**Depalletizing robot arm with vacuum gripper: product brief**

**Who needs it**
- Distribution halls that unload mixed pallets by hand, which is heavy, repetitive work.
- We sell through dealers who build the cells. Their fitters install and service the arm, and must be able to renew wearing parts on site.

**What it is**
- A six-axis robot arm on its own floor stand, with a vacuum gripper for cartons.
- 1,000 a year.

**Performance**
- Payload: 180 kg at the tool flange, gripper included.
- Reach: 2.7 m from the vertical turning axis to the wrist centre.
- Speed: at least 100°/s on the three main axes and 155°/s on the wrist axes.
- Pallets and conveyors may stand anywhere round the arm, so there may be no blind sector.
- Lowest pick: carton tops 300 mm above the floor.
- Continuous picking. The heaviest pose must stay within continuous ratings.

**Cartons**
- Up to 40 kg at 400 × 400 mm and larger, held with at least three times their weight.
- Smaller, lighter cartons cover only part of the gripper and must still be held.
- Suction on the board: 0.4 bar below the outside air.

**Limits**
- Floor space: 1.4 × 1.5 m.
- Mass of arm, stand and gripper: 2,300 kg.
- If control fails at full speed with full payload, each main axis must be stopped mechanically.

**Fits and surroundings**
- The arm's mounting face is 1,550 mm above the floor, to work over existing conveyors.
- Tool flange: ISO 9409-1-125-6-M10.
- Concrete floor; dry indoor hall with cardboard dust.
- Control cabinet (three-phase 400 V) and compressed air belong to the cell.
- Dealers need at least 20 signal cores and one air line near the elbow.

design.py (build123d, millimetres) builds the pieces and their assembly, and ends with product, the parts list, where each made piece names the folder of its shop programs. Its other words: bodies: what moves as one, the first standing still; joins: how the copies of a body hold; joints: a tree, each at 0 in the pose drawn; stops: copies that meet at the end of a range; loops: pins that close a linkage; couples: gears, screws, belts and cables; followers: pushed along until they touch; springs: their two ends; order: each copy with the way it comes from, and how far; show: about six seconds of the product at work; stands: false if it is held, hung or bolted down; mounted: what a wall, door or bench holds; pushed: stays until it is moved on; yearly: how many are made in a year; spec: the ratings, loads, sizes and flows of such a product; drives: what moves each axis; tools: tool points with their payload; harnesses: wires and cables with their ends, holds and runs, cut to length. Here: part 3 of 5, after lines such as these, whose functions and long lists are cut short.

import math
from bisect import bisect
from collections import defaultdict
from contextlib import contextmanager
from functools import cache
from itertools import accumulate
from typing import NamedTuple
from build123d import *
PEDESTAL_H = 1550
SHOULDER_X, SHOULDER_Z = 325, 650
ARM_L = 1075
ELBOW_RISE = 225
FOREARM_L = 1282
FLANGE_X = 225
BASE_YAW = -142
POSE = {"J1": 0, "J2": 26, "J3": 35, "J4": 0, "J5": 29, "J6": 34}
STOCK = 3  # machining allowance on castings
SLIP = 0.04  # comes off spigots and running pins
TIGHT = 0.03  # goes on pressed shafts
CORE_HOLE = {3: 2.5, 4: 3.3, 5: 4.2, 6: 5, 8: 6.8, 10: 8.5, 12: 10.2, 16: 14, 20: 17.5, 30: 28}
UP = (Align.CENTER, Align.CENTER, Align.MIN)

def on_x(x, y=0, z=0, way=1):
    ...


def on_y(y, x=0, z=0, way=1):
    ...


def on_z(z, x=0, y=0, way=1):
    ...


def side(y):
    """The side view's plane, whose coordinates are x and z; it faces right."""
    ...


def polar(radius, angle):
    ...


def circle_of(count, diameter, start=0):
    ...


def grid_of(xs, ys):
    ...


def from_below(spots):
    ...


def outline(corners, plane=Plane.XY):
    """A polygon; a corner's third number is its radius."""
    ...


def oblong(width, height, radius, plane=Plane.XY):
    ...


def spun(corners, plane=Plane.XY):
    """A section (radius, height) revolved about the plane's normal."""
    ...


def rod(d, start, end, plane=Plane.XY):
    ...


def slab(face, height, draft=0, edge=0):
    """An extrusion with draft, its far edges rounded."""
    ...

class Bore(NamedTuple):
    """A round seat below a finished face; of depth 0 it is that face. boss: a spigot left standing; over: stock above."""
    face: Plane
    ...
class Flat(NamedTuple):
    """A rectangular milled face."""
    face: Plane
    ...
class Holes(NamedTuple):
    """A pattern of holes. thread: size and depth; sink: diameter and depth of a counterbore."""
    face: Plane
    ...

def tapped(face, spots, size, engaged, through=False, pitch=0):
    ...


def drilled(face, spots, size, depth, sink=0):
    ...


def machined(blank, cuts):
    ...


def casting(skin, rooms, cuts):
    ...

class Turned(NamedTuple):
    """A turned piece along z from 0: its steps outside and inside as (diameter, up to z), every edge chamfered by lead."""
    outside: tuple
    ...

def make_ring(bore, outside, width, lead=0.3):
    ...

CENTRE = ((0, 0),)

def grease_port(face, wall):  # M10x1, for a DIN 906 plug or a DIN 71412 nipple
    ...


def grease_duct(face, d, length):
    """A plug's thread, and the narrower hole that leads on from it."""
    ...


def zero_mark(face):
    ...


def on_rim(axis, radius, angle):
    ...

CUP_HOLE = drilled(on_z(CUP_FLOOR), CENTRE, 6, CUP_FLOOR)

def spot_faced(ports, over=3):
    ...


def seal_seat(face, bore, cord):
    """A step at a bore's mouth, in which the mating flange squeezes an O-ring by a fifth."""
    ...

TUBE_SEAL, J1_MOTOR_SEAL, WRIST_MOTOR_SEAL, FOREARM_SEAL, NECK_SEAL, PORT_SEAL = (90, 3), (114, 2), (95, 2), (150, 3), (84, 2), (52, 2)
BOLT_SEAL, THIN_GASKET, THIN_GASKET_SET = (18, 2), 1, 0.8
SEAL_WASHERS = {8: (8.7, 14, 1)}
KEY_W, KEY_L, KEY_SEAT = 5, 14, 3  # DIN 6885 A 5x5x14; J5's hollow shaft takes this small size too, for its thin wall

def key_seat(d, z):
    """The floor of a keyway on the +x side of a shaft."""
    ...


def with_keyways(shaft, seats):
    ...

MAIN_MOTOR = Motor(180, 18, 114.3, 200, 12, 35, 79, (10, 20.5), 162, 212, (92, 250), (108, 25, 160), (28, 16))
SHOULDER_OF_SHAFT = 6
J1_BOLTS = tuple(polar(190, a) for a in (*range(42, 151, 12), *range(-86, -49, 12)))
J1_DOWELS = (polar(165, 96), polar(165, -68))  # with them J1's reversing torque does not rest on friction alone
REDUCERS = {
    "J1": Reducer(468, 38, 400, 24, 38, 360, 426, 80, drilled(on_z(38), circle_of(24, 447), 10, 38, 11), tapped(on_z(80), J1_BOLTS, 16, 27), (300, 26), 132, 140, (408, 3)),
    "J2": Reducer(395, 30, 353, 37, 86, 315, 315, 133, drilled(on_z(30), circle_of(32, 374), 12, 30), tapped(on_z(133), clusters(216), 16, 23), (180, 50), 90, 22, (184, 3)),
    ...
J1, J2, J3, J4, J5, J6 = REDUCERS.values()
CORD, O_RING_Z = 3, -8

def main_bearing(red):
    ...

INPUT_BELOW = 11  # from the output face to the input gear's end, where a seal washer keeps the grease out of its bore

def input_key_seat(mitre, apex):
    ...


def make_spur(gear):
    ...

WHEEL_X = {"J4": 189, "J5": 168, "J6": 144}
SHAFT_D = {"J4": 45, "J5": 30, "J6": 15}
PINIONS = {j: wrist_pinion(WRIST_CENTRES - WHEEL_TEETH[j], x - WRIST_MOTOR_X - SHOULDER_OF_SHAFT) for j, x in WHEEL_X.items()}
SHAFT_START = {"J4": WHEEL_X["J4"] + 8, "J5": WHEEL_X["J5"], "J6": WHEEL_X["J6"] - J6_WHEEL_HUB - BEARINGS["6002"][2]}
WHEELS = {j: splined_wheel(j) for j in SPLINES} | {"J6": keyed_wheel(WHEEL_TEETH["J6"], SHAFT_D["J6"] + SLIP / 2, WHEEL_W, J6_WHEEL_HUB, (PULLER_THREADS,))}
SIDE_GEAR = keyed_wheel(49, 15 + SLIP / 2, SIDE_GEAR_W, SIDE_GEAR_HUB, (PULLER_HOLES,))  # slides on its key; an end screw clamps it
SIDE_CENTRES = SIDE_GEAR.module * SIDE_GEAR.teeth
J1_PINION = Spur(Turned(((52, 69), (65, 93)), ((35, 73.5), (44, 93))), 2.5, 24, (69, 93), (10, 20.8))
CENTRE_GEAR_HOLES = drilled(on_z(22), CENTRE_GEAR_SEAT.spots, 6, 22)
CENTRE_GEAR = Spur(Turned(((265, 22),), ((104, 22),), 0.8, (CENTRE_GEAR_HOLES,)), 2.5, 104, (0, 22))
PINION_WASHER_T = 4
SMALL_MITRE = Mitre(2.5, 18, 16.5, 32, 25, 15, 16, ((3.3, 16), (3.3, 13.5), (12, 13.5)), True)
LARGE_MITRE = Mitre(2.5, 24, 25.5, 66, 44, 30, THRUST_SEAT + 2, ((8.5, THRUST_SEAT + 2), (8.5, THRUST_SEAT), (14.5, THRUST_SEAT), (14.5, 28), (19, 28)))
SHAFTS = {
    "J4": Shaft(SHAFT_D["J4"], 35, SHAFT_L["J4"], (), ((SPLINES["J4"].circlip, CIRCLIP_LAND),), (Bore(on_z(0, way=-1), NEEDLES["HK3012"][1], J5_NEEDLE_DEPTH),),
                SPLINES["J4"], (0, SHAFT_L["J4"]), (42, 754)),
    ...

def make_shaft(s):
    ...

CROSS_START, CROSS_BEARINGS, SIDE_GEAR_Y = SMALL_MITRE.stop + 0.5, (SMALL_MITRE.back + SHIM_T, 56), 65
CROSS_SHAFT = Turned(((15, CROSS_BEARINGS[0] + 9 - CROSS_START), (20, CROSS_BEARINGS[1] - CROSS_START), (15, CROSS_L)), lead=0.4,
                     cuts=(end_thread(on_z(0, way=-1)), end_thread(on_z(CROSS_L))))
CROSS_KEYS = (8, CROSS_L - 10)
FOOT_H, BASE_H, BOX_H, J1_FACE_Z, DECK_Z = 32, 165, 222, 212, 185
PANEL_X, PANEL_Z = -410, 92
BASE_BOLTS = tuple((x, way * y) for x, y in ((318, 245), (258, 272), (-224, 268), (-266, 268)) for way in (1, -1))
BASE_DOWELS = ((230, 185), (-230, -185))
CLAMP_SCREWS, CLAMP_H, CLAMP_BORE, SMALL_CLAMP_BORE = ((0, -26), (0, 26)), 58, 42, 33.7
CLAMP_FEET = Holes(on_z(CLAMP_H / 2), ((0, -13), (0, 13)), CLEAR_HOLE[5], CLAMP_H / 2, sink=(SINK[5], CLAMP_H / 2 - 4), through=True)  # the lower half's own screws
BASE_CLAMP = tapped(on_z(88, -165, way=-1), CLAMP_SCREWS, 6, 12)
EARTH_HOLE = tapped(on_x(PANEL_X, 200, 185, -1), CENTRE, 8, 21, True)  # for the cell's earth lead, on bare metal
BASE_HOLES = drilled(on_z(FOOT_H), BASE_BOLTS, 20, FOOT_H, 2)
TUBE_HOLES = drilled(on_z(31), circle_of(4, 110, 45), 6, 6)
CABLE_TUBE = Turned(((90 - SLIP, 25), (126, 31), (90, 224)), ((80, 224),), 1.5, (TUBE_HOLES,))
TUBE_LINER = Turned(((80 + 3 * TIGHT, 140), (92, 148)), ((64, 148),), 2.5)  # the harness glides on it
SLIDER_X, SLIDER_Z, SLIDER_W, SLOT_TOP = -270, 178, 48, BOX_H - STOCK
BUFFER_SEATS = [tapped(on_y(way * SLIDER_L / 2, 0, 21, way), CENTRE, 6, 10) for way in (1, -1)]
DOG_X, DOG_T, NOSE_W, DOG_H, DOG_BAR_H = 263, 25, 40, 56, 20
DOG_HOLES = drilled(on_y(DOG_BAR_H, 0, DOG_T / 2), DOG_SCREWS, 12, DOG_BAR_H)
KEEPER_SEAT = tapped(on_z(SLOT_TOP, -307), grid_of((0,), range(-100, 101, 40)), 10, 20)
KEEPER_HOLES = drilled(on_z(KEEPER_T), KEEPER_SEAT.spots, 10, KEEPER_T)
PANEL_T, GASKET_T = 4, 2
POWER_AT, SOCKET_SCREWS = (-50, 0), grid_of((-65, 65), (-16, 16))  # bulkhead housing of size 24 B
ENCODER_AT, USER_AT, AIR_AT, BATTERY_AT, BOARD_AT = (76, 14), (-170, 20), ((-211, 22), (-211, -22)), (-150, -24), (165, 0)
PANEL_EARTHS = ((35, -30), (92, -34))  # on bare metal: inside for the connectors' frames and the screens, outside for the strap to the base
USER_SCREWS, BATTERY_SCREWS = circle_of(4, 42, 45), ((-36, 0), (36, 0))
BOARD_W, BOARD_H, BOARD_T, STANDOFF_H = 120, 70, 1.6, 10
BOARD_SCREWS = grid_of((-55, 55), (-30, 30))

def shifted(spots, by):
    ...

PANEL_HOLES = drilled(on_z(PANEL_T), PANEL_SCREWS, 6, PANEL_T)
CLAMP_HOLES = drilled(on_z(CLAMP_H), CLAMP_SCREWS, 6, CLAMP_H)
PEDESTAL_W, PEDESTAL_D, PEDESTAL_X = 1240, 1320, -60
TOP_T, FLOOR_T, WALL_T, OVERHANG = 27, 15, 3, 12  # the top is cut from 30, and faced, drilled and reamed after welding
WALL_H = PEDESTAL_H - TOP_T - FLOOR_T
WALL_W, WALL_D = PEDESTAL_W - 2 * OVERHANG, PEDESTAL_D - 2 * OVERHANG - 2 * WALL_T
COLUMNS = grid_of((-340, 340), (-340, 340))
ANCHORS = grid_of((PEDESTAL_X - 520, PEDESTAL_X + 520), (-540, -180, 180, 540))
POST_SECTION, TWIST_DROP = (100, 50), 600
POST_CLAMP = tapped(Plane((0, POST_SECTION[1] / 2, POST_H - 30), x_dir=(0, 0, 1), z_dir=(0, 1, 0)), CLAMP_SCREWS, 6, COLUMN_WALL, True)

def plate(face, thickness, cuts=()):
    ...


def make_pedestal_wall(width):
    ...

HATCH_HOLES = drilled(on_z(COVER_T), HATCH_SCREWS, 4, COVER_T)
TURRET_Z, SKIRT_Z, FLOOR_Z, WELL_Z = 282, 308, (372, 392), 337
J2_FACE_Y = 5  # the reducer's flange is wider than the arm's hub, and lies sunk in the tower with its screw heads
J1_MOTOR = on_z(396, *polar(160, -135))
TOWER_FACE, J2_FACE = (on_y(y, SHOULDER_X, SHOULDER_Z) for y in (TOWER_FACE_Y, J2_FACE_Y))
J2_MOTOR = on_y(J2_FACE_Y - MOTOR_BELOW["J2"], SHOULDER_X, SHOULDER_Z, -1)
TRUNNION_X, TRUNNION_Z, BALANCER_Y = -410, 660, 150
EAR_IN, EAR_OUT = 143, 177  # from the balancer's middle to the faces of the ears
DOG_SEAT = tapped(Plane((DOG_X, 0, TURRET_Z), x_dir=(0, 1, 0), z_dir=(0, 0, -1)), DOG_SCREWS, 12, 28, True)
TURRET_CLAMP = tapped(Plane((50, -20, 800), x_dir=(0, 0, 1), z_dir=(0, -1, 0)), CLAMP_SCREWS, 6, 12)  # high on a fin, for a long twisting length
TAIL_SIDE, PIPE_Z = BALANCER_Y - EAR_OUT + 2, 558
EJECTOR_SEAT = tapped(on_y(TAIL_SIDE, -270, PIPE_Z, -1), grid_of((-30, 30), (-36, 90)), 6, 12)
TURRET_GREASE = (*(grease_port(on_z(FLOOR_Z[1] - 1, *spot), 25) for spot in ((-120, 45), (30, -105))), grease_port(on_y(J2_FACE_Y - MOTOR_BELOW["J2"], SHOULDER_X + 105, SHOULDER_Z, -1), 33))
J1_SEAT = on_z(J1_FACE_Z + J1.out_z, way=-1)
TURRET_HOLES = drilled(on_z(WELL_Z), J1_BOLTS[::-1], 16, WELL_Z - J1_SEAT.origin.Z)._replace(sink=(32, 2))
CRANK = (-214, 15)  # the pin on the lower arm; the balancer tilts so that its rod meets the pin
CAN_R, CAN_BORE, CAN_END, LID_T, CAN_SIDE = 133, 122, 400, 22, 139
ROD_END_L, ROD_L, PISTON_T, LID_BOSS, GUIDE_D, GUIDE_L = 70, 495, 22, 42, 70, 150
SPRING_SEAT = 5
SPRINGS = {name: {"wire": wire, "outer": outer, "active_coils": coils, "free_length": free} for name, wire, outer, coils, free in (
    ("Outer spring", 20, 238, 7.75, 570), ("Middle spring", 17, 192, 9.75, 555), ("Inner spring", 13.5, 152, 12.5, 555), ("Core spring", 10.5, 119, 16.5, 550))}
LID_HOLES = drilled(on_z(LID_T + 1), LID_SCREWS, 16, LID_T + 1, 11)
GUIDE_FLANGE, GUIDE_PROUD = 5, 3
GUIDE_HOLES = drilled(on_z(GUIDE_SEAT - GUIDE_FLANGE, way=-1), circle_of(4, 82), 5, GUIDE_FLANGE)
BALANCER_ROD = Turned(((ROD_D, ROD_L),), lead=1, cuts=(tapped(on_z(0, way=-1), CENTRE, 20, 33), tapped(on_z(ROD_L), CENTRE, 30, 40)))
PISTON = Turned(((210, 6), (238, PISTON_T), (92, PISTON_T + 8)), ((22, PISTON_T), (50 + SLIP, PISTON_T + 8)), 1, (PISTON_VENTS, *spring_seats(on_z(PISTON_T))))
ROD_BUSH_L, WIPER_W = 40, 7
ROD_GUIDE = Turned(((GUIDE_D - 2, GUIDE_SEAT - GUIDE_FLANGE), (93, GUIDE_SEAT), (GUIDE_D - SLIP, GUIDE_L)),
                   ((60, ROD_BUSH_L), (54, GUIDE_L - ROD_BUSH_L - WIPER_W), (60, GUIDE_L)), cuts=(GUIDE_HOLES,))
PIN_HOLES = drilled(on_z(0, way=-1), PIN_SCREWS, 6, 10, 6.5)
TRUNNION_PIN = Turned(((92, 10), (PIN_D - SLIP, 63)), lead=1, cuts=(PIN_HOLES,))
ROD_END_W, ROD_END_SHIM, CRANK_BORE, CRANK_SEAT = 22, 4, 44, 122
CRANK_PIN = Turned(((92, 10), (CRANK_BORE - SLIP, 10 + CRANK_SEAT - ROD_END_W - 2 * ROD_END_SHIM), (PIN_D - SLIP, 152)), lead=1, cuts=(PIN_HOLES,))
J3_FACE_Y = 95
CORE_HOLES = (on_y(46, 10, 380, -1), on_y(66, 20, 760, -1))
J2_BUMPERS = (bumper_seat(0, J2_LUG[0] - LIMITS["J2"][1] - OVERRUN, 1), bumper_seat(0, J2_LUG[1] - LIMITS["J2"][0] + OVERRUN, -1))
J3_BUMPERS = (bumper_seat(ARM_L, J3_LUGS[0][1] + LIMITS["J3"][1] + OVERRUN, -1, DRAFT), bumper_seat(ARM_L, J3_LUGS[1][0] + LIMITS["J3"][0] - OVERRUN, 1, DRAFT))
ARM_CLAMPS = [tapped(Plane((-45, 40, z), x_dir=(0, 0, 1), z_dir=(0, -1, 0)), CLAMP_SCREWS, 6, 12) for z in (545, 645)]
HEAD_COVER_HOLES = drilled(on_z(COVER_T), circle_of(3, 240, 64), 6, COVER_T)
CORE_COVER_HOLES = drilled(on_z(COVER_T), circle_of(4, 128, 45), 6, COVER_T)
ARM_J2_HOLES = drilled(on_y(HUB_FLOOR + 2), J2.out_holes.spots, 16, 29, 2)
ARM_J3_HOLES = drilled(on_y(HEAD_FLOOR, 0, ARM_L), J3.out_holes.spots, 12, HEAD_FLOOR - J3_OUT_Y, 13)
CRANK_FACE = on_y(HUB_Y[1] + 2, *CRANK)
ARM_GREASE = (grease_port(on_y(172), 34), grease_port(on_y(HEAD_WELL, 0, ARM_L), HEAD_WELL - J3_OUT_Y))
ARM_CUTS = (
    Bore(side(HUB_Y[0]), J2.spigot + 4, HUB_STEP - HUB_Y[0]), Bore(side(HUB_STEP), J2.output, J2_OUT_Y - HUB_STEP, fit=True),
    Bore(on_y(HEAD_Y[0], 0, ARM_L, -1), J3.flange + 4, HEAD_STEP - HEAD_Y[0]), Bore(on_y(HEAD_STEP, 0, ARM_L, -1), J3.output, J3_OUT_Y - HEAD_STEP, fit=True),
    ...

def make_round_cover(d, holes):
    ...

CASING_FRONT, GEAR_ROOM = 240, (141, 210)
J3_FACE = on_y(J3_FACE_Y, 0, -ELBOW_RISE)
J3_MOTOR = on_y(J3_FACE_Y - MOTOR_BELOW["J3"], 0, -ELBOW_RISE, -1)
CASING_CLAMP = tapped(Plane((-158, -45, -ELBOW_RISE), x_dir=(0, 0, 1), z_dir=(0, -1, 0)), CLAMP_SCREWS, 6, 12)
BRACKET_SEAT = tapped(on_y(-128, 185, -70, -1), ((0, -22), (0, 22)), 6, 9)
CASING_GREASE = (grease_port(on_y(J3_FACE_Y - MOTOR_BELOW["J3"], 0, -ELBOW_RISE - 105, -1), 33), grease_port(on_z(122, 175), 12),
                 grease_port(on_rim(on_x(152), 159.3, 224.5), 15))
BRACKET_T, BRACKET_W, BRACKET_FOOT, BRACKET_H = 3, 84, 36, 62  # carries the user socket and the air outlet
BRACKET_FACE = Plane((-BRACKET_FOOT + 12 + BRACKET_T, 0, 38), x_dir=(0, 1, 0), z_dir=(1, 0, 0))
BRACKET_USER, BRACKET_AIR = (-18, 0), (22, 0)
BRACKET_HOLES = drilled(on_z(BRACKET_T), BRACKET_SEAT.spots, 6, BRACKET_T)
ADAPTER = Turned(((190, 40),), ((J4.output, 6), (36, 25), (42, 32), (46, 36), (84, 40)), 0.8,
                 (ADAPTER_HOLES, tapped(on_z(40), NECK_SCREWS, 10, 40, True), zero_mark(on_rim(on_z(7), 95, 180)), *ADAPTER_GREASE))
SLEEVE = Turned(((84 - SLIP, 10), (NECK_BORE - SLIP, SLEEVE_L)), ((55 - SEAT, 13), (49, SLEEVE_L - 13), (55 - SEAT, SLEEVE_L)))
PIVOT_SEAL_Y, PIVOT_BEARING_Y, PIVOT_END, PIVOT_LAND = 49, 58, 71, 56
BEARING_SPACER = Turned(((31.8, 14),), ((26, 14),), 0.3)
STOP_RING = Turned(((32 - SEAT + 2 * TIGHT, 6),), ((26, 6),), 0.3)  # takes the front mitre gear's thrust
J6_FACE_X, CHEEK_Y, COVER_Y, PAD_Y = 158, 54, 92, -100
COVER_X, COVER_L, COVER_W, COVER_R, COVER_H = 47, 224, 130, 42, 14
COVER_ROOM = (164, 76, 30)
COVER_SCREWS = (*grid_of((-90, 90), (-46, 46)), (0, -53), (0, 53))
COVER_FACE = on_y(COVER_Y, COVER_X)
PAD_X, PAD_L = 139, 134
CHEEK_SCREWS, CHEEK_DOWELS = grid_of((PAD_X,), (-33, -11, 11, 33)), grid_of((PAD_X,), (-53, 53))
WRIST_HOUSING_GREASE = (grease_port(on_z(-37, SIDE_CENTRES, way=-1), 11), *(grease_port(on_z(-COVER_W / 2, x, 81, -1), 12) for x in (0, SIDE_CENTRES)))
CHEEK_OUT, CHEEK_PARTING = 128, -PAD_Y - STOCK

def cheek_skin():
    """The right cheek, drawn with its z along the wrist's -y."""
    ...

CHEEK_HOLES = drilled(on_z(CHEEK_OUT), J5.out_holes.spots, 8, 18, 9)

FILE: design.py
CHEEK_FOOT_HOLES = drilled(on_z(CHEEK_OUT - 1), CHEEK_SCREWS, 10, 27, 10)
CHEEK_GREASE = (grease_port(on_z(CHEEK_OUT - 2), 16),)
CHEEK_MARK = zero_mark(on_rim(on_z(85), 112, 90))
CHEEK_CUTS = (Bore(on_z(78, way=-1), 232), Bore(on_z(78, way=-1), 204, 23), Bore(on_z(101, way=-1), 166, 4), Bore(on_z(105, way=-1), J5.output, 5, fit=True),
              Flat(on_z(-PAD_Y, 143, way=-1), 50, PAD_L + 12), Holes(on_z(-PAD_Y, way=-1), CHEEK_DOWELS, 12, 16, reamed=True),
              CHEEK_HOLES, CHEEK_FOOT_HOLES, *spot_faced(CHEEK_GREASE))


def make_wrist_cheek():
    return casting(cheek_skin(), [], (*CHEEK_CUTS, CHEEK_MARK))


def wrist_cover_skin():
    with BuildPart() as part:
        extrude(oblong(COVER_L, COVER_W, COVER_R, on_z(-STOCK)), COVER_H + 2 * STOCK, taper=3)
        chamfer(part.edges().group_by(Axis.Z)[-1], 4 + STOCK)
    return part.part


def wrist_cover_rooms():
    return [slab(oblong(*COVER_ROOM, on_z(-STOCK - 1)), 11, 5, 3)]


COVER_HOLES = drilled(on_z(COVER_H), COVER_SCREWS, 5, COVER_H, 6)
COVER_CUTS = (Flat(on_z(0, way=-1), 232, 138), Flat(on_z(COVER_H), 232, 138), COVER_HOLES)


def make_wrist_cover():
    return casting(wrist_cover_skin(), wrist_cover_rooms(), COVER_CUTS)


def make_cover_gasket():
    with BuildPart() as part:
        with BuildSketch():
            RectangleRounded(COVER_L - 1, COVER_W - 1, COVER_R)
            RectangleRounded(*COVER_ROOM, mode=Mode.SUBTRACT)
            with Locations(*COVER_SCREWS):
                Circle(3, mode=Mode.SUBTRACT)
        extrude(amount=THIN_GASKET)
    return part.part


TOOL_BOLTS, TOOL_PIN, TOOL_PILOT = circle_of(6, 125), (polar(62.5, 30),), 80  # ISO 9409-1-125-6-M10
FLANGE_HOLES = drilled(on_z(20), J6.out_holes.spots, 8, 16, 9)
FLANGE_GREASE = (grease_port(on_z(12), 8), *grease_duct(on_rim(on_z(8), 80, 210), 4, 48), Holes(on_z(4, *polar(34, 210), -1), CENTRE, 3.5, 3.5))  # the rim's port is free beside the tool
FLANGE_THREADS, FLANGE_PIN = tapped(on_z(20), TOOL_BOLTS, 10, 20, True), Holes(on_z(20), TOOL_PIN, 10, 11, reamed=True)
FLANGE_MARK = zero_mark(on_rim(on_z(7), 80, 90))
TOOL_FLANGE = Turned(((160, 20),), ((J6.output, 4), (CORE_HOLE[10], 12), (TOOL_PILOT, 20)), 0.6, (FLANGE_HOLES, FLANGE_THREADS, FLANGE_PIN, FLANGE_MARK, *FLANGE_GREASE))

# ---------------------------------------------------------------- vacuum gripper
DISC_D, DISC_T, POST_L, FOOT_L = 170, 20, 145, 43
POSTS, FEET = circle_of(6, 140, 15), circle_of(4, 84, 20)
GRIPPER_W, GRIPPER_H, GRIPPER_ROOF = 440, 140, 14
SEAL_T, PLATE_W, PLATE_T, VALVE_W, VALVE_T, FOAM_T = 8, 505, 10, 360, 15, 10
PORT, PORT_D, PORT_SCREWS = on_z(GRIPPER_H, -120), PORT_SEAL[0], circle_of(4, 77, 45)
SUCTION = grid_of(range(-160, 161, 64), range(-160, 161, 64))
RIM_SCREWS = tuple(spot for spot in grid_of((-206, -130, 0, 130, 206), (-206, -130, 0, 130, 206)) if (abs(spot[0]) == 206) != (abs(spot[1]) == 206))
INLETS = shifted(SUCTION, (3, 0))
VALVE_SCREWS = grid_of((-128, 0, 128), (-128, 0, 128))
RIM_SPACER = (6.4, 10, SEAL_T - 1)  # the rim screws clamp through these, and the gasket is squeezed by an eighth
BALL_D, CELL_D, CELL_H = 8, 10, 11

UPPER_DISC_BOLTS = drilled(on_z(0, way=-1), TOOL_BOLTS, 10, DISC_T, 11)
UPPER_DISC_POSTS = drilled(on_z(DISC_T), POSTS, 8, DISC_T, 9)
UPPER_DISC = Turned(((DISC_D, DISC_T), (TOOL_PILOT - SLIP, DISC_T + 5)), ((40, DISC_T + 5),), 0.8,
                    (UPPER_DISC_BOLTS, UPPER_DISC_POSTS, Holes(on_z(DISC_T), from_below(TOOL_PIN), 10, 11, reamed=True)))
LOWER_DISC_POSTS = drilled(on_z(0, way=-1), from_below(POSTS), 8, DISC_T, 9)
LOWER_DISC_FEET = drilled(on_z(DISC_T), FEET, 8, DISC_T, 9)
LOWER_DISC = Turned(((DISC_D, DISC_T),), ((40, DISC_T),), 0.8, (LOWER_DISC_POSTS, LOWER_DISC_FEET))


def post(d, length, size, engaged):
    return Turned(((d, length),), cuts=(tapped(on_z(0, way=-1), CENTRE, size, engaged), tapped(on_z(length), CENTRE, size, engaged)))


GRIPPER_POST = post(18, POST_L, 8, 14)
GRIPPER_FOOT = Turned(((25, FOOT_L),), cuts=(tapped(on_z(FOOT_L), CENTRE, 8, FOOT_L, True),))


def hood(inset, start, top):
    """Upright walls, sloping shoulders and a raised crown."""
    rows = ((start, GRIPPER_W + 2, GRIPPER_W + 2, 22), (63 - inset / 2, GRIPPER_W - 2, GRIPPER_W - 2, 22), (113 - inset, 368, 238, 16), (top, 365, 235, 16))
    with BuildPart() as part:
        loft([oblong(w - 2 * inset, d - 2 * inset, r - inset / 2, on_z(z)) for z, w, d, r in rows], ruled=True)
    return part.part


def gripper_skin():
    with BuildPart() as part:
        add(hood(0, -STOCK, GRIPPER_H + STOCK))
        add(slab(oblong(76, 34, 16, Plane((-201, 120, 87.5), x_dir=(0, 1, 0), z_dir=(-10, 0, 7))), 3, 58))
    return part.part


@cache
def gripper_rooms():
    with BuildPart() as part:
        add(hood(8, -STOCK - 1, GRIPPER_H - GRIPPER_ROOF - 1))
        add([spun([(0, -6), (12, -6), (14, 90), (0, 90)], on_z(0, *spot)) for spot in RIM_SCREWS], mode=Mode.SUBTRACT)
        add([spun([(0, 68), (9, 68), (11, 120), (0, 120)], on_z(0, *spot)) for spot in SENSOR_HOLES.spots], mode=Mode.SUBTRACT)
    return [part.part]


SENSOR_HOLES = Holes(on_z(108), ((-64, -145), (64, -145)), 12, 28)
ROOF_HOLES = drilled(on_z(GRIPPER_H - GRIPPER_ROOF - 1, way=-1), from_below(FEET), 8, GRIPPER_ROOF + 1, 1)
GRIPPER_CUTS = (Flat(on_z(GRIPPER_H), 376, 246), Bore(PORT, PORT_D, 17, fit=True, through=True), seal_seat(PORT, *PORT_SEAL), tapped(PORT, PORT_SCREWS, 5, 8), SENSOR_HOLES,
                Flat(on_z(0, way=-1), 450, 450), tapped(on_z(0, way=-1), RIM_SCREWS, 6, 14), ROOF_HOLES)


def make_gripper_housing():
    return casting(gripper_skin(), gripper_rooms(), GRIPPER_CUTS)


def make_gripper_gasket():
    with BuildPart() as part:
        with BuildSketch():
            RectangleRounded(436, 436, 20)
            RectangleRounded(386, 386, 10, mode=Mode.SUBTRACT)
            with Locations(*RIM_SCREWS):
                Circle(RIM_SPACER[1] / 2, mode=Mode.SUBTRACT)
        extrude(amount=SEAL_T)
    return part.part


PLATE_HOLES = drilled(on_z(0, way=-1), RIM_SCREWS, 6, PLATE_T, 6.5)
PLATE_CUTS = (PLATE_HOLES, Holes(on_z(0, way=-1), INLETS, 4, PLATE_T, through=True), tapped(on_z(0, way=-1), VALVE_SCREWS, 6, PLATE_T, True))
VALVE_HOLES = drilled(on_z(VALVE_T), VALVE_SCREWS, 6, VALVE_T)
# Over 19 l/min through an uncovered opening lift its acetal ball against the upper hole. With all 36 uncovered each draws 30, so they shut whatever the carton's size.
# A bleed hole beside each seat passes 5 l/min: once the opening is covered it empties the cell, and the ball drops again.
# The inlet lies off centre, so that a ball at rest cannot shut it: the ejector's blow-off lets the carton go.
VALVE_CUTS = (drilled(on_z(0, way=-1), VALVE_SCREWS, 6, VALVE_T), Holes(on_z(0, way=-1), SUCTION, 4, VALVE_T, sink=(CELL_D, CELL_H), through=True),
              Holes(on_z(VALVE_T), shifted(SUCTION, (-3.8, 0)), 0.8, VALVE_T - CELL_H, through=True))


def make_suction_plate():
    return plate(oblong(PLATE_W, PLATE_W, 8), PLATE_T, PLATE_CUTS)


def make_valve_plate():
    return plate(oblong(VALVE_W, VALVE_W, 10), VALVE_T, VALVE_CUTS)


def make_valve_gasket():  # keeps the cells apart
    with BuildPart() as part:
        with BuildSketch():
            RectangleRounded(VALVE_W, VALVE_W, 10)
            for spots, d in ((SUCTION, CELL_D + 1), (VALVE_SCREWS, 7)):
                with Locations(*spots):
                    Circle(d / 2, mode=Mode.SUBTRACT)
        extrude(amount=THIN_GASKET)
    return part.part


def make_valve_ball():
    with BuildPart() as part:
        Sphere(BALL_D / 2)
    return part.part


def foam_corners():
    """Notched at the rim screws, so that the plate comes off with its foam"""
    half, row = 212, sorted(x for x, y in RIM_SCREWS if y < -200)
    edge = [(-half, -half, 12), *((x + dx, dy - half, r) for x in row for dx, dy, r in ((-8, 0, 3), (-8, 14, 6), (8, 14, 6), (8, 0, 3)))]
    return [(x * c - y * s, x * s + y * c, r) for c, s in ((1, 0), (0, 1), (-1, 0), (0, -1)) for x, y, r in edge]


def make_foam_pad():  # a wearing part, with a peel-off adhesive back
    with BuildPart() as part:
        with BuildSketch():
            add(outline(foam_corners()))
            with Locations(*SUCTION):
                Circle(18, mode=Mode.SUBTRACT)
        extrude(amount=FOAM_T)
    return part.part


CARTON, FOAM_SQUEEZE = (395, 440, 161), 3


def make_carton():
    with BuildPart() as part:
        Box(*CARTON, align=UP)
        fillet(part.edges(), 3)
    return part.part


# ---------------------------------------------------------------- hose fittings
HOSE_D, EYE_D, EYE_BORE, EYE_W = 58, 112, 88, 18
# A cuff is screwed on each end of the hose, stretched 30 over a spigot and held by a worm-drive clip
CUFF_GRIP, CUFF_D, HOSE_SEAT_Z, NIPPLE_L, CLIP_W = 30, 52, 34, 55, 12
NIPPLE_HOLES = drilled(on_z(18), PORT_SCREWS, 5, 4)
HOSE_NIPPLE = Turned(((PORT_D - 3 * SLIP, 14), (88, 18), (CLAMP_BORE, NIPPLE_L)), ((36, NIPPLE_L),), cuts=(NIPPLE_HOLES,))
HOSE_CUFF = Turned(((CUFF_D, CUFF_GRIP), (HOSE_D + 6, HOSE_SEAT_Z + 30)),
                   cuts=(Bore(on_z(0, way=-1), CLAMP_BORE - 3 * TIGHT, CUFF_GRIP), Bore(on_z(HOSE_SEAT_Z + 30), HOSE_D + 2, 30), Holes(on_z(HOSE_SEAT_Z), circle_of(5, 24), 12, 4, through=True)))
EYE_SEAT = on_x(EYE_D / 2 - 1, 0, EYE_W / 2)
HOSE_EYE = Turned(((EYE_D, EYE_W),), ((EYE_BORE, EYE_W),), cuts=(Flat(EYE_SEAT, 40, 24, 3), tapped(EYE_SEAT, CENTRE, 10, 12, True)))
HOSE_BUSH = Turned(((EYE_BORE + 3 * TIGHT, 8.5), (106, 24)), ((HOSE_D + 18, 24),), 2.5)
HOSE_POSTS = {"Long hose post": post(22, 60, 10, 18), "Short hose post": Turned(((22, 10),), ((10.5, 10),))}

# The pipe holds the hose's rear end and leads behind the balancer to the ejector
PIPE_D, PIPE_WALL, PIPE_BEND = CLAMP_BORE, 2, 85
PIPE_Y = TAIL_SIDE - CLAMP_H / 2
PIPE_CORNERS = ((-530, 235, 795), (-635, 30, 835), (-590, PIPE_Y, PIPE_Z), (-285, PIPE_Y, PIPE_Z))
PIPE_MOUTH = Plane(PIPE_CORNERS[0], z_dir=Vector(PIPE_CORNERS[0]) - Vector(PIPE_CORNERS[1]))
# The ejector turns with the turret, so that only its air line and its cable cross axis 1
EJECTOR_HOLES = drilled(on_z(CLAMP_H), EJECTOR_SEAT.spots, 6, CLAMP_H)
EJECTOR_AIR, EJECTOR_PLUG = on_x(48, 108, CLAMP_H / 2), on_x(48, 134, CLAMP_H / 2)


def make_ejector():
    with BuildPart() as part:
        add(slab(oblong(80, 198, 5, on_z(0, 0, 51)), CLAMP_H, edge=2))
        add([rod(16, -10, 0, EJECTOR_AIR), rod(12, -10, 0, EJECTOR_PLUG)])
        add(spun([(0, 0), (24, 0), (24, 90, 4), (0, 90)], on_z(CLAMP_H, 0, 45)))  # silencer
        add([rod(PIPE_D, 15, 41, port := on_x(0, 0, CLAMP_H / 2, -1)), rod(PIPE_D - 2 * PIPE_WALL, -20, 15, port)], mode=Mode.SUBTRACT)
    return machined(part.part, (EJECTOR_HOLES,))


def make_hose_clip():
    with BuildPart() as part:
        add(make_ring(CUFF_D - 0.4, CUFF_D + 1.2, CLIP_W, 0.1))
        add(rod(10, -12, 12, on_y(0, -CUFF_D / 2 - 5, CLIP_W / 2)))
    return part.part


def make_vacuum_pipe():
    with BuildPart() as part:
        with BuildLine() as path:
            FilletPolyline(PIPE_CORNERS, radius=PIPE_BEND)
        with BuildSketch(PIPE_MOUTH):
            Circle(PIPE_D / 2)
            Circle(PIPE_D / 2 - PIPE_WALL, mode=Mode.SUBTRACT)
        sweep(path=path.wire())
    return part.part


# ---------------------------------------------------------------- turned pieces, gears, shafts and plates, from their sizes above
def make_pedestal_side():
    return make_pedestal_wall(WALL_D)


def make_pedestal_front():
    return make_pedestal_wall(WALL_W)


def make_cable_tube():
    return CABLE_TUBE.solid()


def make_centre_gear():
    return make_spur(CENTRE_GEAR)


def make_j1_pinion():
    return make_spur(J1_PINION)


def make_pinion_washer():
    return plate(Face(Wire.make_circle(21)), PINION_WASHER_T, (drilled(on_z(PINION_WASHER_T), CENTRE, 8, PINION_WASHER_T),))


def make_core_hole_cover():
    return make_round_cover(148, CORE_COVER_HOLES)


def make_balancer_rod():
    return BALANCER_ROD.solid()


def make_piston():
    return PISTON.solid()


def make_rod_guide():
    return ROD_GUIDE.solid()


def make_trunnion_pin():
    return TRUNNION_PIN.solid()


def make_crank_pin():
    return CRANK_PIN.solid()


def make_elbow_cover():
    return make_round_cover(264, HEAD_COVER_HOLES)


def make_j4_shaft():
    return make_shaft(SHAFTS["J4"])


def make_j4_wheel():
    return make_spur(WHEELS["J4"])


def make_wrist_adapter():
    return ADAPTER.solid()


def make_bearing_sleeve():
    return SLEEVE.solid()


def make_j5_shaft():
    return make_shaft(SHAFTS["J5"])


def make_j6_shaft():
    return make_shaft(SHAFTS["J6"])


def make_j5_wheel():
    return make_spur(WHEELS["J5"])


def make_j6_wheel():
    return make_spur(WHEELS["J6"])


def make_cross_shaft():
    return with_keyways(CROSS_SHAFT.solid(), [key_seat(15, z) for z in CROSS_KEYS])


def make_bearing_spacer():
    return BEARING_SPACER.solid()


def make_side_gear():
    return make_spur(SIDE_GEAR)


def make_tool_flange():
    return TOOL_FLANGE.solid()


def make_j4_pinion():
    return make_spur(PINIONS["J4"])


def make_j5_pinion():
    return make_spur(PINIONS["J5"])


def make_j6_pinion():
    return make_spur(PINIONS["J6"])


def make_upper_disc():
    return UPPER_DISC.solid()


def make_gripper_post():
    return GRIPPER_POST.solid()


def make_lower_disc():
    return LOWER_DISC.solid()


def make_gripper_foot():
    return GRIPPER_FOOT.solid()


def make_hose_nipple():
    return HOSE_NIPPLE.solid()


def make_long_hose_post():
    return HOSE_POSTS["Long hose post"].solid()


def make_hose_eye():
    return HOSE_EYE.solid()


def make_hose_bush():
    return HOSE_BUSH.solid()


def make_short_hose_post():
    return HOSE_POSTS["Short hose post"].solid()


def make_tube_liner():
    return TUBE_LINER.solid()


def make_stop_ring():
    return STOP_RING.solid()


# ---------------------------------------------------------------- the links' frames
def at(frame, plane):
    return frame * plane.location


def point(frame, *xyz):
    return list((frame * Pos(*xyz)).position)


def toward(frame, *xyz):
    return list((frame * Pos(*xyz)).position - frame.position)


def up(z):
    return Pos(0, 0, z)


FLIP = Rot(180, 0, 0)
REAR_WALL = on_y(WALL_D / 2, PEDESTAL_X, FLOOR_T + WALL_H / 2).location
HARNESS_POST = Pos(0, -(CLAMP_H + POST_SECTION[1]) / 2, FLOOR_T)
BASE = up(PEDESTAL_H) * Rot(0, 0, BASE_YAW)
TURRET = BASE * Rot(0, 0, POSE["J1"])
ARM = TURRET * Pos(SHOULDER_X, 0, SHOULDER_Z) * Rot(0, POSE["J2"], 0)
ELBOW = ARM * up(ARM_L) * Rot(0, POSE["J3"], 0) * up(ELBOW_RISE)
WRIST = ELBOW * Pos(FOREARM_L, 0, 0) * Rot(POSE["J4"], 0, 0)
HAND = WRIST * Rot(0, POSE["J5"], 0)
TOOL = at(HAND, on_x(FLANGE_X)) * Rot(0, 0, POSE["J6"])
DISCS = TOOL * FLIP
GRIPPER = DISCS * up(-2 * DISC_T - POST_L - FOOT_L - GRIPPER_H) * Rot(0, 0, 90)
FOREARM = at(ELBOW, on_x(CASING_FRONT))
PANEL = at(BASE, on_x(PANEL_X - GASKET_T + 0.3, 0, PANEL_Z, -1))
BRACKET = at(ELBOW, BRACKET_SEAT.face)
TRUNNION = Vector(point(TURRET, TRUNNION_X, BALANCER_Y, TRUNNION_Z))
CRANK_EYE = Vector(point(ARM, CRANK[0], BALANCER_Y, CRANK[1]))
BALANCER_L = (CRANK_EYE - TRUNNION).length
BALANCER = Plane(TRUNNION, x_dir=Vector(toward(TURRET, 0, 1, 0)).cross(CRANK_EYE - TRUNNION), z_dir=CRANK_EYE - TRUNNION).location
PISTON_Z = BALANCER_L - ROD_END_L - ROD_L
SPRING_Z = PISTON_Z - SPRING_SEAT
SPRING_FITTED = CAN_END - 6 + SPRING_SEAT - SPRING_Z


def meshing(gear, teeth, mate, mate_teeth):
    """The place mate, turned about its axis until its teeth fall into those of gear."""
    def bearing_of(one, other):
        seen = (one.inverse() * other * up(1)).position
        return math.degrees(math.atan2(seen.Y, seen.X))
    return mate * Rot(0, 0, bearing_of(mate, gear) + (bearing_of(gear, mate) * teeth + 180) / mate_teeth)


# ---------------------------------------------------------------- copies, joins and the order of assembly
PLACES, BODIES, JOINS, STEPS = defaultdict(list), defaultdict(list), [], [[]]


def copy(name, body, place):
    PLACES[name].append(place)
    BODIES[body].append(f"{name}-{len(PLACES[name])}")
    return BODIES[body][-1]


def step(names, place, travel):
    """The copies come in along the z of place: from above if travel is positive."""
    STEPS[-1].append({"put": names, "from": toward(place, 0, 0, math.copysign(1, travel)), "travel": abs(travel)})


def put(name, body, place, travel, *joined):
    step([new := copy(name, body, place)], place, travel)
    JOINS.extend([new, other, joined[0]] for other in joined[1:])
    return new


def put_all(name, body, frame, spots, travel, *joined):
    step(names := [copy(name, body, frame * Pos(*spot)) for spot in spots], frame, travel)
    JOINS.extend([new, other, joined[0]] for new in names for other in joined[1:])
    return names


def screws(size, length, body, frame, holes, lift=0):
    seat = at(frame, holes.face) * up(lift - (holes.sink[1] if holes.sink else 0))
    put_all(f"Screw M{size}x{length}", body, seat, holes.spots, length + size + 5)


def face_seal(body, face, size, travel):
    put("O ring {}x{}".format(*size), body, face * up(-0.4 * size[1]), travel)


def seal_washers(size, body, frame, holes, travel):
    """Under the heads of screws whose holes lead into grease or vacuum."""
    put_all(f"Seal washer M{size}", body, at(frame, holes.face) * up(-holes.sink[1]), holes.spots, travel)
    return SEAL_WASHERS[size][2]


def plugs(body, frame, ports):
    for port in ports:
        put("Grease plug", body, at(frame, port.face), 15)


def crush_cup_on(name, body, seat):
    put(name, body, seat, 20)
    put("Screw M6x12", body, at(seat, CUP_HOLE.face), 120)


@contextmanager
def group(name, place, travel):
    STEPS.append([])
    yield
    steps = STEPS.pop()
    STEPS[-1].append({"group": name, "steps": steps})
    step(["@" + name], place, travel)


def bearing(code, place, travel, inner, outer):
    """inner, outer: the body and the copy that each ring is pressed on or in; None where the ring floats."""
    rings = [copy(f"Bearing {code} {ring} ring", body, place) for ring, (body, _) in (("inner", inner), ("outer", outer))]
    JOINS.extend([ring, seat, "press"] for ring, (_, seat) in zip(rings, (inner, outer)) if seat)
    step(rings, place, travel)


def key(body, shaft, place, seat):
    return put("Key", body, at(place, seat), 6, "press", shaft)


MOTOR_PARTS, SPINDLES = {}, []


def spindle(name, on, place):
    SPINDLES.append({"name": name, "type": "hinge", "on": on, "moves": name, "at": point(place, 0, 0, 0), "axis": toward(place, 0, 0, 1)})


def motor(joint, kind, body, place, clocked, travel):
    """clocked: the place of the gear whose keyway the shaft's key meets."""
    seen = Vector(toward(place.inverse() * clocked, 1, 0, 0))
    rotor = copy(f"{kind} motor rotor", f"{joint} rotor", place * Rot(0, 0, math.degrees(math.atan2(seen.Y, seen.X))))
    fixed = [copy(f"{kind} motor {part}", body, place) for part in ("stator", "brake", "encoder")]
    MOTOR_PARTS[joint] = fixed[0], rotor, place
    spindle(f"{joint} rotor", body, place * FLIP)
    step([*fixed, rotor], place, travel)


def reducer(joint, body, place, out_body, out_place, in_body, in_place, travel):
    red = REDUCERS[joint]
    step([copy(f"{joint} reducer case", body, place), copy(f"{joint} reducer carrier", out_body, out_place), copy(f"{joint} reducer input", in_body, in_place),
          *(copy(f"{joint} main bearing", body, place * up(z)) for z in main_bearing(red)[3])], place, travel)
    put(f"{joint} O ring", body, place * up(O_RING_Z), -red.spigot_h)
    face_seal(out_body, out_place * up(red.out_z), red.seal, 40)


def build_pedestal():
    put("Pedestal floor", "base", Pos(), 20)
    columns = put_all("Pedestal column", "base", up(FLOOR_T), COLUMNS, 20, "weld", "Pedestal floor-1")
    put("Harness post", "base", HARNESS_POST, 20, "weld", "Pedestal floor-1")
    put("Pedestal top", "base", up(PEDESTAL_H - TOP_T), 20, "weld", *columns)
    middle, plates = FLOOR_T + WALL_H / 2, ("Pedestal floor-1", "Pedestal top-1")
    sides = [put("Pedestal side", "base", on_x(PEDESTAL_X + way * (WALL_W / 2 - WALL_T), 0, middle, way).location, 40, "weld", *plates) for way in (1, -1)]
    put("Pedestal front", "base", on_y(-WALL_D / 2, PEDESTAL_X, middle, -1).location, 40, "weld", *plates, *sides)
    put("Pedestal rear", "base", REAR_WALL, 40, "weld", *plates, *sides)
    for x, y in ANCHORS:  # in through the hatch, and round the columns
        STEPS[-1].append({"put": [copy("Floor anchor", "base", Pos(x, y, FLOOR_T))], "path": [[0, 0, middle], [0, 500 - y, 0], [PEDESTAL_X - x, 0, 0], [0, 300, 0]]})
    put_all("Dowel 20x40", "base", BASE * up(-22), BASE_DOWELS, 40, "press", "Pedestal top-1")


CLAMPS = {}


def clamp(name, piece, body, frame, seat):
    CLAMPS[name] = piece, body, at(frame, seat.face), put(piece, body, at(frame, seat.face), 20)
    screws(5, 12, body, at(frame, seat.face), CLAMP_FEET)


def close_clamps():
    """Once the harness lies in them; the post's and the base's are reached through the pedestal's hatch."""
    for name, (piece, body, seat, _) in CLAMPS.items():
        put(piece, body, seat * up(CLAMP_H) * FLIP, -80)
        screws(6, 70, body, seat, CLAMP_HOLES)
        if name == "base":
            across, back, down = REAR_WALL.position - seat.position
            STEPS[-1][-2:] = [{"put": late["put"], "path": [[0, 0, down], [across, 0, 0], [0, back + 100, 0]]} for late in STEPS[-1][-2:]]
    put("Pedestal hatch", "base", REAR_WALL * up(WALL_T), 30)
    screws(4, 6, "base", REAR_WALL * up(WALL_T), HATCH_HOLES)


def round_socket(name, body, place):
    put(name, body, place, 30)
    put_all("Screw M3x6", body, place * up(3), USER_SCREWS, 12)


def user_outlets(body, frame, sheet, socket, *unions):
    round_socket("User socket", body, frame * Pos(*socket))
    for air in unions:
        put("Air union", body, frame * Pos(*air), 30)
        put("Air union nut", body, frame * Pos(*air, -sheet - 8), -20)


def build_base():
    clamp("post", "Harness clamp", "base", HARNESS_POST, POST_CLAMP)
    with group("base casting", BASE, 60):
        put("Base", "base", BASE, 20)
        clamp("base", "Harness clamp", "base", BASE, BASE_CLAMP)
    put_all("Washer M20", "base", BASE * up(FOOT_H - 2), BASE_BOLTS, 20)
    screws(20, 55, "base", BASE, BASE_HOLES, 3)
    face_seal("base", BASE * up(DECK_Z), TUBE_SEAL, 80)
    put("Cable tube", "base", tube := BASE * up(DECK_Z - 25), 80)
    screws(6, 16, "base", tube, TUBE_HOLES)
    with group("stop slider", BASE, 60):
        put("Stop slider", "stop slider", slider := BASE * Pos(SLIDER_X, 0, SLIDER_Z), 20)
        for seat in BUFFER_SEATS:
            crush_cup_on("Stop buffer", "stop slider", at(slider, seat.face))
    put("Stop keeper", "base", keeper := at(BASE, KEEPER_SEAT.face), 60)
    screws(10, 35, "base", keeper, KEEPER_HOLES)


EARTH_SEATS = PANEL * Pos(*PANEL_EARTHS[0]) * FLIP, PANEL * Pos(*PANEL_EARTHS[1], PANEL_T)


def close_base():
    put("Panel gasket", "base", PANEL * up(0.3 - GASKET_T), 20)
    with group("connector panel", PANEL, 60):
        put("Connector panel", "base", PANEL, 20)
        put("Main connector", "base", PANEL * Pos(*POWER_AT, PANEL_T), 30)
        put_all("Screw M4x8", "base", PANEL * Pos(*POWER_AT, PANEL_T + 4), SOCKET_SCREWS, 40)
        round_socket("Encoder socket", "base", PANEL * Pos(*ENCODER_AT, PANEL_T))
        user_outlets("base", PANEL * up(PANEL_T), PANEL_T, USER_AT, *AIR_AT)
        for seat in EARTH_SEATS:
            put("Earth washer M6", "base", seat, 20)
            put("Screw M6x8", "base", seat * up(1.6), 20)
        put("Battery pack", "base", pack := PANEL * Pos(*BATTERY_AT) * FLIP, 30)
        put_all("Screw M3x6", "base", pack * up(3), BATTERY_SCREWS, 12)
        put_all("Standoff", "base", board := PANEL * Pos(*BOARD_AT) * FLIP, BOARD_SCREWS, 15)
        put("Encoder board", "base", board * up(STANDOFF_H), 20)
        put_all("Screw M3x6", "base", board * up(STANDOFF_H + BOARD_T), BOARD_SCREWS, 12)
    screws(6, 16, "base", PANEL, PANEL_HOLES)
    put("Earth washer M8", "base", at(BASE, EARTH_HOLE.face), 20)
    screws(8, 20, "base", BASE, EARTH_HOLE, 1.6)

def build_turret():
    case, wheel, seat = BASE * up(J1_FACE_Z), TURRET * up(J1_FACE_Z + 86), at(TURRET, J1_MOTOR) * Rot(0, 0, -90)
    with group("J1 reducer", case, 260):
        reducer("J1", "base", case, "turret", TURRET * up(J1_FACE_Z), "J1 input", TURRET * up(J1_FACE_Z), 20)
    spindle("J1 input", "turret", wheel)
    screws(10, 45, "base", case, J1.case_holes)
    put("Centre gear", "J1 input", wheel, 120)
    screws(6, 35, "J1 input", wheel, CENTRE_GEAR_HOLES)
    put_all("Dowel 12x30", "turret", TURRET * up(J1_SEAT.origin.Z - 16), J1_DOWELS, 40, "press", "J1 reducer carrier-1")
    with group("turret", TURRET, 150):
        put("Turret", "turret", TURRET, 20)
        put_all("O ring {}x{}".format(*BOLT_SEAL), "turret", TURRET * up(J1_SEAT.origin.Z + 0.4 * BOLT_SEAL[1]), J1_BOLTS, -20)
        put("Lip seal 90", "turret", TURRET * up(346) * FLIP, 80, "press", "Turret-1")
        put("Lip seal 50", "turret", at(TURRET, J2_MOTOR) * up(-12) * FLIP, -90, "press", "Turret-1")
        plugs("turret", TURRET, TURRET_GREASE)
        put("Stop dog", "turret", dog := at(TURRET, DOG_SEAT.face) * Rot(90, 0, 0) * up(-DOG_T / 2), 60)
        screws(12, 40, "turret", dog, DOG_HOLES)
    put_all("Washer M16", "turret", TURRET * up(WELL_Z - TURRET_HOLES.sink[1]), TURRET_HOLES.spots, 120)
    screws(16, 70, "turret", TURRET, TURRET_HOLES, 4)
    liner = put("Tube liner", "base", BASE * up(DECK_Z + 59), 0, "press", "Cable tube-1")
    STEPS[-1][-1] = {"put": [liner], "path": [[0, 0, 200], toward(TURRET, 0, -260, 0), [0, 0, 450]]}
    clamp("turret", "Harness clamp", "turret", TURRET, TURRET_CLAMP)
    pinion = meshing(wheel, CENTRE_GEAR.teeth, seat * FLIP * up(SHOULDER_OF_SHAFT) * FLIP, J1_PINION.teeth) * FLIP
    face_seal("turret", seat, J1_MOTOR_SEAL, 520)
    with group("J1 motor", seat, 520):
        motor("J1", "Main", "turret", seat, pinion, 20)
        put("J1 pinion", "J1 rotor", pinion, 90)
        put("Pinion washer", "J1 rotor", pinion * up(73.5), 20)
        put("Screw M8x20", "J1 rotor", pinion * up(77.5), 35)
    screws(12, 35, "turret", seat, MAIN_MOTOR.holes)


def coaxial_drive(joint, body, frame, face, motor_face, clock, out_body, out_place):
    case, seat = at(frame, face), at(frame, motor_face) * Rot(0, 0, clock)
    with group(f"{joint} reducer", case, 140):
        reducer(joint, body, case, out_body, out_place, f"{joint} rotor", case, 20)
    screws(12, 50, body, case, REDUCERS[joint].case_holes)
    motor(joint, "Shoulder" if joint == "J2" else "Main", body, seat, case, 160)
    screws(12, 35, body, seat, MAIN_MOTOR.holes)
    put("Seal washer M8", f"{joint} rotor", washer := case * up(REDUCERS[joint].out_z - INPUT_BELOW), 30)
    put("Screw M8x130" if joint == "J2" else "Screw M8x100", f"{joint} rotor", washer * up(SEAL_WASHERS[8][2]), 150)


def build_lower_arm():
    coaxial_drive("J2", "turret", TURRET, J2_FACE, J2_MOTOR, 180, "lower arm", at(ARM, on_y(J2_FACE_Y)))
    with group("lower arm", at(ARM, on_y(0)), 110):
        put("Lower arm", "lower arm", ARM, 20)
        for name, seats in (("Shoulder bumper", J2_BUMPERS), ("Bumper", J3_BUMPERS)):
            for seat in seats:
                crush_cup_on(name, "lower arm", at(ARM, seat.face))
    screws(16, 50, "lower arm", ARM, ARM_J2_HOLES)
    plugs("lower arm", ARM, ARM_GREASE)
    for face in CORE_HOLES:
        put("Core hole cover", "lower arm", at(ARM, face), 20)
        screws(6, 12, "lower arm", at(ARM, face), CORE_COVER_HOLES)
    for name, seat in zip(("arm low", "arm high"), ARM_CLAMPS):
        clamp(name, "Small harness clamp", "lower arm", ARM, seat)


def build_balancer():
    lid = BALANCER * up(CAN_END)
    put("Rod end shim", "lower arm", at(ARM, CRANK_FACE) * up(-CRANK_SEAT), 130)
    with group("balancer", BALANCER, -620):
        put("Balancer can", "balancer", BALANCER, 20)
        for way in (1, -1):
            put("Trunnion bush", "balancer", at(BALANCER, on_y(way * CAN_SIDE, way=way)), 30, "press", "Balancer can-1")
        with group("spring pack", BALANCER, 470):
            put("Balancer rod", "balancer rod", BALANCER * up(PISTON_Z), 20)
            put("Piston", "balancer rod", BALANCER * up(PISTON_Z - PISTON_T), -30)
            put("Screw M20x55", "balancer rod", BALANCER * up(PISTON_Z - PISTON_T) * FLIP, 80)
            for spring in reversed(SPRINGS):
                put(spring, "balancer", BALANCER * up(SPRING_Z), 520)
            with group("balancer lid", BALANCER, 250):
                put("Balancer lid", "balancer", lid, 20)
                put("Rod guide", "balancer", guide := lid * up(LID_BOSS + GUIDE_PROUD - GUIDE_L), -60)
                screws(5, 16, "balancer", guide, GUIDE_HOLES)
                for z, travel in ((0, -60), (GUIDE_L - ROD_BUSH_L - WIPER_W, 60)):
                    put("Rod bush", "balancer", guide * up(z), travel, "press", "Rod guide-1")
                put("Rod wiper", "balancer", guide * up(GUIDE_L - WIPER_W), 20, "press", "Rod guide-1")
            put("Rod end", "balancer rod", BALANCER * up(BALANCER_L), 60)
        screws(16, 40, "balancer", lid, LID_HOLES)
    pins = [("Trunnion pin", "turret", at(TURRET, on_y(BALANCER_Y + way * EAR_OUT, TRUNNION_X, TRUNNION_Z, way)), 70) for way in (1, -1)]
    put("Rod end shim", "lower arm", at(ARM, on_y(BALANCER_Y + ROD_END_W / 2, *CRANK)), 130)
    for name, body, face, travel in (*pins, ("Crank pin", "lower arm", at(ARM, CRANK_FACE), 170)):
        put(name, body, face * up(10) * FLIP, -travel)
        screws(6, 16, body, face * up(10) * FLIP, PIN_HOLES)


def build_elbow():
    with group("elbow", at(ELBOW, J3_FACE), -130):
        put("Elbow casing", "forearm", ELBOW, 20)
        put("Lip seal 50", "forearm", at(ELBOW, J3_MOTOR) * up(-12) * FLIP, -100, "press", "Elbow casing-1")
        coaxial_drive("J3", "forearm", ELBOW, J3_FACE, J3_MOTOR, 90, "lower arm", at(ARM, on_y(J3_FACE_Y, 0, ARM_L)))
        clamp("casing", "Small harness clamp", "forearm", ELBOW, CASING_CLAMP)
        plugs("forearm", ELBOW, CASING_GREASE)
        put("Socket bracket", "forearm", BRACKET, 20)
        screws(6, 12, "forearm", BRACKET, BRACKET_HOLES)
        user_outlets("forearm", at(BRACKET, BRACKET_FACE), BRACKET_T, BRACKET_USER, BRACKET_AIR)
    screws(12, 35, "lower arm", ARM, ARM_J3_HOLES)
    put("Elbow cover", "lower arm", at(ARM, ARM_J3_HOLES.face), 80)
    screws(6, 12, "lower arm", at(ARM, ARM_J3_HOLES.face), HEAD_COVER_HOLES)


# The gear trains of the wrist, each gear clocked from the one before it.
J5_MITRE = at(WRIST, side(0))
J5_SHAFT_MITRE = meshing(J5_MITRE, LARGE_MITRE.teeth, at(WRIST, on_x(0, way=-1)), LARGE_MITRE.teeth)
J6_MITRE = at(HAND, on_x(SIDE_CENTRES))
FRONT_CROSS = meshing(J6_MITRE, SMALL_MITRE.teeth, at(HAND, on_y(0, SIDE_CENTRES)), SMALL_MITRE.teeth)
CENTRE_CROSS = meshing(FRONT_CROSS, SIDE_GEAR.teeth, at(WRIST, on_y(0)), SIDE_GEAR.teeth)
J6_SHAFT_MITRE = meshing(CENTRE_CROSS, SMALL_MITRE.teeth, at(WRIST, on_x(0, way=-1)), SMALL_MITRE.teeth)
SHAFT_AXIS = {"J4": at(ELBOW, on_x(0)), "J5": J5_SHAFT_MITRE * FLIP * up(-FOREARM_L), "J6": J6_SHAFT_MITRE * FLIP * up(-FOREARM_L)}


def on_shaft(joint, z=0):
    return SHAFT_AXIS[joint] * up(SHAFT_START[joint] + z)


def shaft_key(joint, which):
    key(f"{joint} shaft", f"{joint} shaft-1", on_shaft(joint), key_seat(SHAFT_D[joint], SHAFTS[joint].keys[which]))


def circlip(joint, which, travel):
    size, z = SHAFTS[joint].circlips[which]
    put(f"Circlip {size}", f"{joint} shaft", on_shaft(joint, z), travel)


def rear_wheel(joint):
    put(f"{joint} wheel", f"{joint} shaft", SHAFT_AXIS[joint] * up(WHEEL_X[joint] - WHEELS[joint].face[0]), -90)


def mitre_screw(body, place):
    return put("Screw M6x16", body, place * up(SMALL_MITRE.nose[-1][1]) * FLIP, 25)


def needle(code, joint, mouth, depth):
    put(f"Needle bearing {code}", f"{joint} shaft", mouth * up(-depth), depth + 10, "press", f"{joint} shaft-1")


def cross_shaft(name, on, housing, place):
    spindle(name, "hand", place)  # the centre one lies on J5's axis and bends with the hand, so both count their angles from that
    shaft = put("Cross shaft", name, place * up(CROSS_START), 20)
    bearing("6002", place * up(CROSS_BEARINGS[0]), -40, (name, shaft), (on, housing))
    put("Bearing spacer", on, place * up(CROSS_BEARINGS[0] + 9), 60)
    bearing("6002", place * up(CROSS_BEARINGS[1]), 50, (name, shaft), (on, housing))
    put("Shim 15", name, place * up(SMALL_MITRE.back), -30)
    for z in CROSS_KEYS:
        key(name, shaft, place * up(CROSS_START), key_seat(15, z))


def input_mitre(joint, name, mitre, place, apex):
    body, shaft = f"{joint} input", f"{joint} reducer input-1"
    put(f"Shim {mitre.shaft}", body, place * up(mitre.back), -40)
    seat = input_key_seat(mitre, apex)
    keyed, frame = key(body, shaft, place * up(apex), seat), at(place, seat)
    STEPS[-1][-1] = {"put": [keyed], "path": [toward(frame, 0, 0, KEY_SEAT + 0.5), toward(place, 0, 0, -40)]}  # along the shaft into the carrier's recess
    if mitre.screwed:
        put(name, body, place, -50)
        mitre_screw(body, place)
    else:
        put(name, body, place, -50, "press", shaft)


def build_hand():
    case = at(HAND, on_x(J6_FACE_X))
    with group("wrist housing", at(HAND, on_y(0)), 240):
        put("Wrist housing", "hand", HAND, 20)
        put("Lip seal 56", "hand", at(HAND, on_y(PIVOT_SEAL_Y)), -30, "press", "Wrist housing-1")
        plugs("hand", HAND, WRIST_HOUSING_GREASE)
        with group("front cross shaft", FRONT_CROSS, 90):
            cross_shaft("J6 front cross shaft", "hand", "Wrist housing-1", FRONT_CROSS)
        put("Stop ring", "hand", FRONT_CROSS * up(CROSS_BEARINGS[1] + 9), 40, "press", "Wrist housing-1")
        late = put("Small mitre gear", "J6 front cross shaft", FRONT_CROSS, 0), mitre_screw("J6 front cross shaft", FRONT_CROSS)
        STEPS[-1][-2:] = [{"put": [name], "path": [toward(HAND, 0, -18, 0), toward(HAND, 100, 0, 0)]} for name in late]  # through the reducer's seat
        with group("J6 reducer", case, 70):
            reducer("J6", "hand", case, "tool", TOOL * up(J6_FACE_X - FLANGE_X), "J6 input", case, 20)
            input_mitre("J6", "Small mitre gear", SMALL_MITRE, J6_MITRE, J6_FACE_X - SIDE_CENTRES)
        spindle("J6 input", "hand", case)
        screws(6, 50, "hand", case, J6.case_holes)
    bearing("6910", at(WRIST, on_y(PIVOT_BEARING_Y)), 50, ("wrist", "Wrist body-1"), ("hand", None))
    put_all("Dowel 12x30", "hand", at(HAND, side(PAD_Y + 16)), CHEEK_DOWELS, 30, "press", "Wrist housing-1")
    put("Wrist cheek", "hand", cheek := at(HAND, side(0)), 50)
    screws(8, 25, "hand", cheek, CHEEK_HOLES)
    screws(10, 35, "hand", cheek, CHEEK_FOOT_HOLES)
    plugs("hand", cheek, CHEEK_GREASE)
    for body, place in (("J6 centre cross shaft", CENTRE_CROSS), ("J6 front cross shaft", FRONT_CROSS)):
        put("Side gear", body, place * up(SIDE_GEAR_Y), 40)
        put("Washer M6", body, washer := place * up(SIDE_GEAR_Y + SIDE_GEAR.blank.length), 20)
        put("Screw M6x16", body, washer * up(2), 30)
    put("Cover gasket", "hand", at(HAND, COVER_FACE), 20)
    put("Wrist cover", "hand", cover := at(HAND, COVER_FACE) * up(THIN_GASKET_SET), 20)
    screws(5, 16, "hand", cover, COVER_HOLES)
    put("Tool flange", "tool", TOOL * up(-20), 20)
    screws(8, 20, "tool", TOOL * up(-20), FLANGE_HOLES)
    plugs("tool", TOOL * up(-20), FLANGE_GREASE[:2])
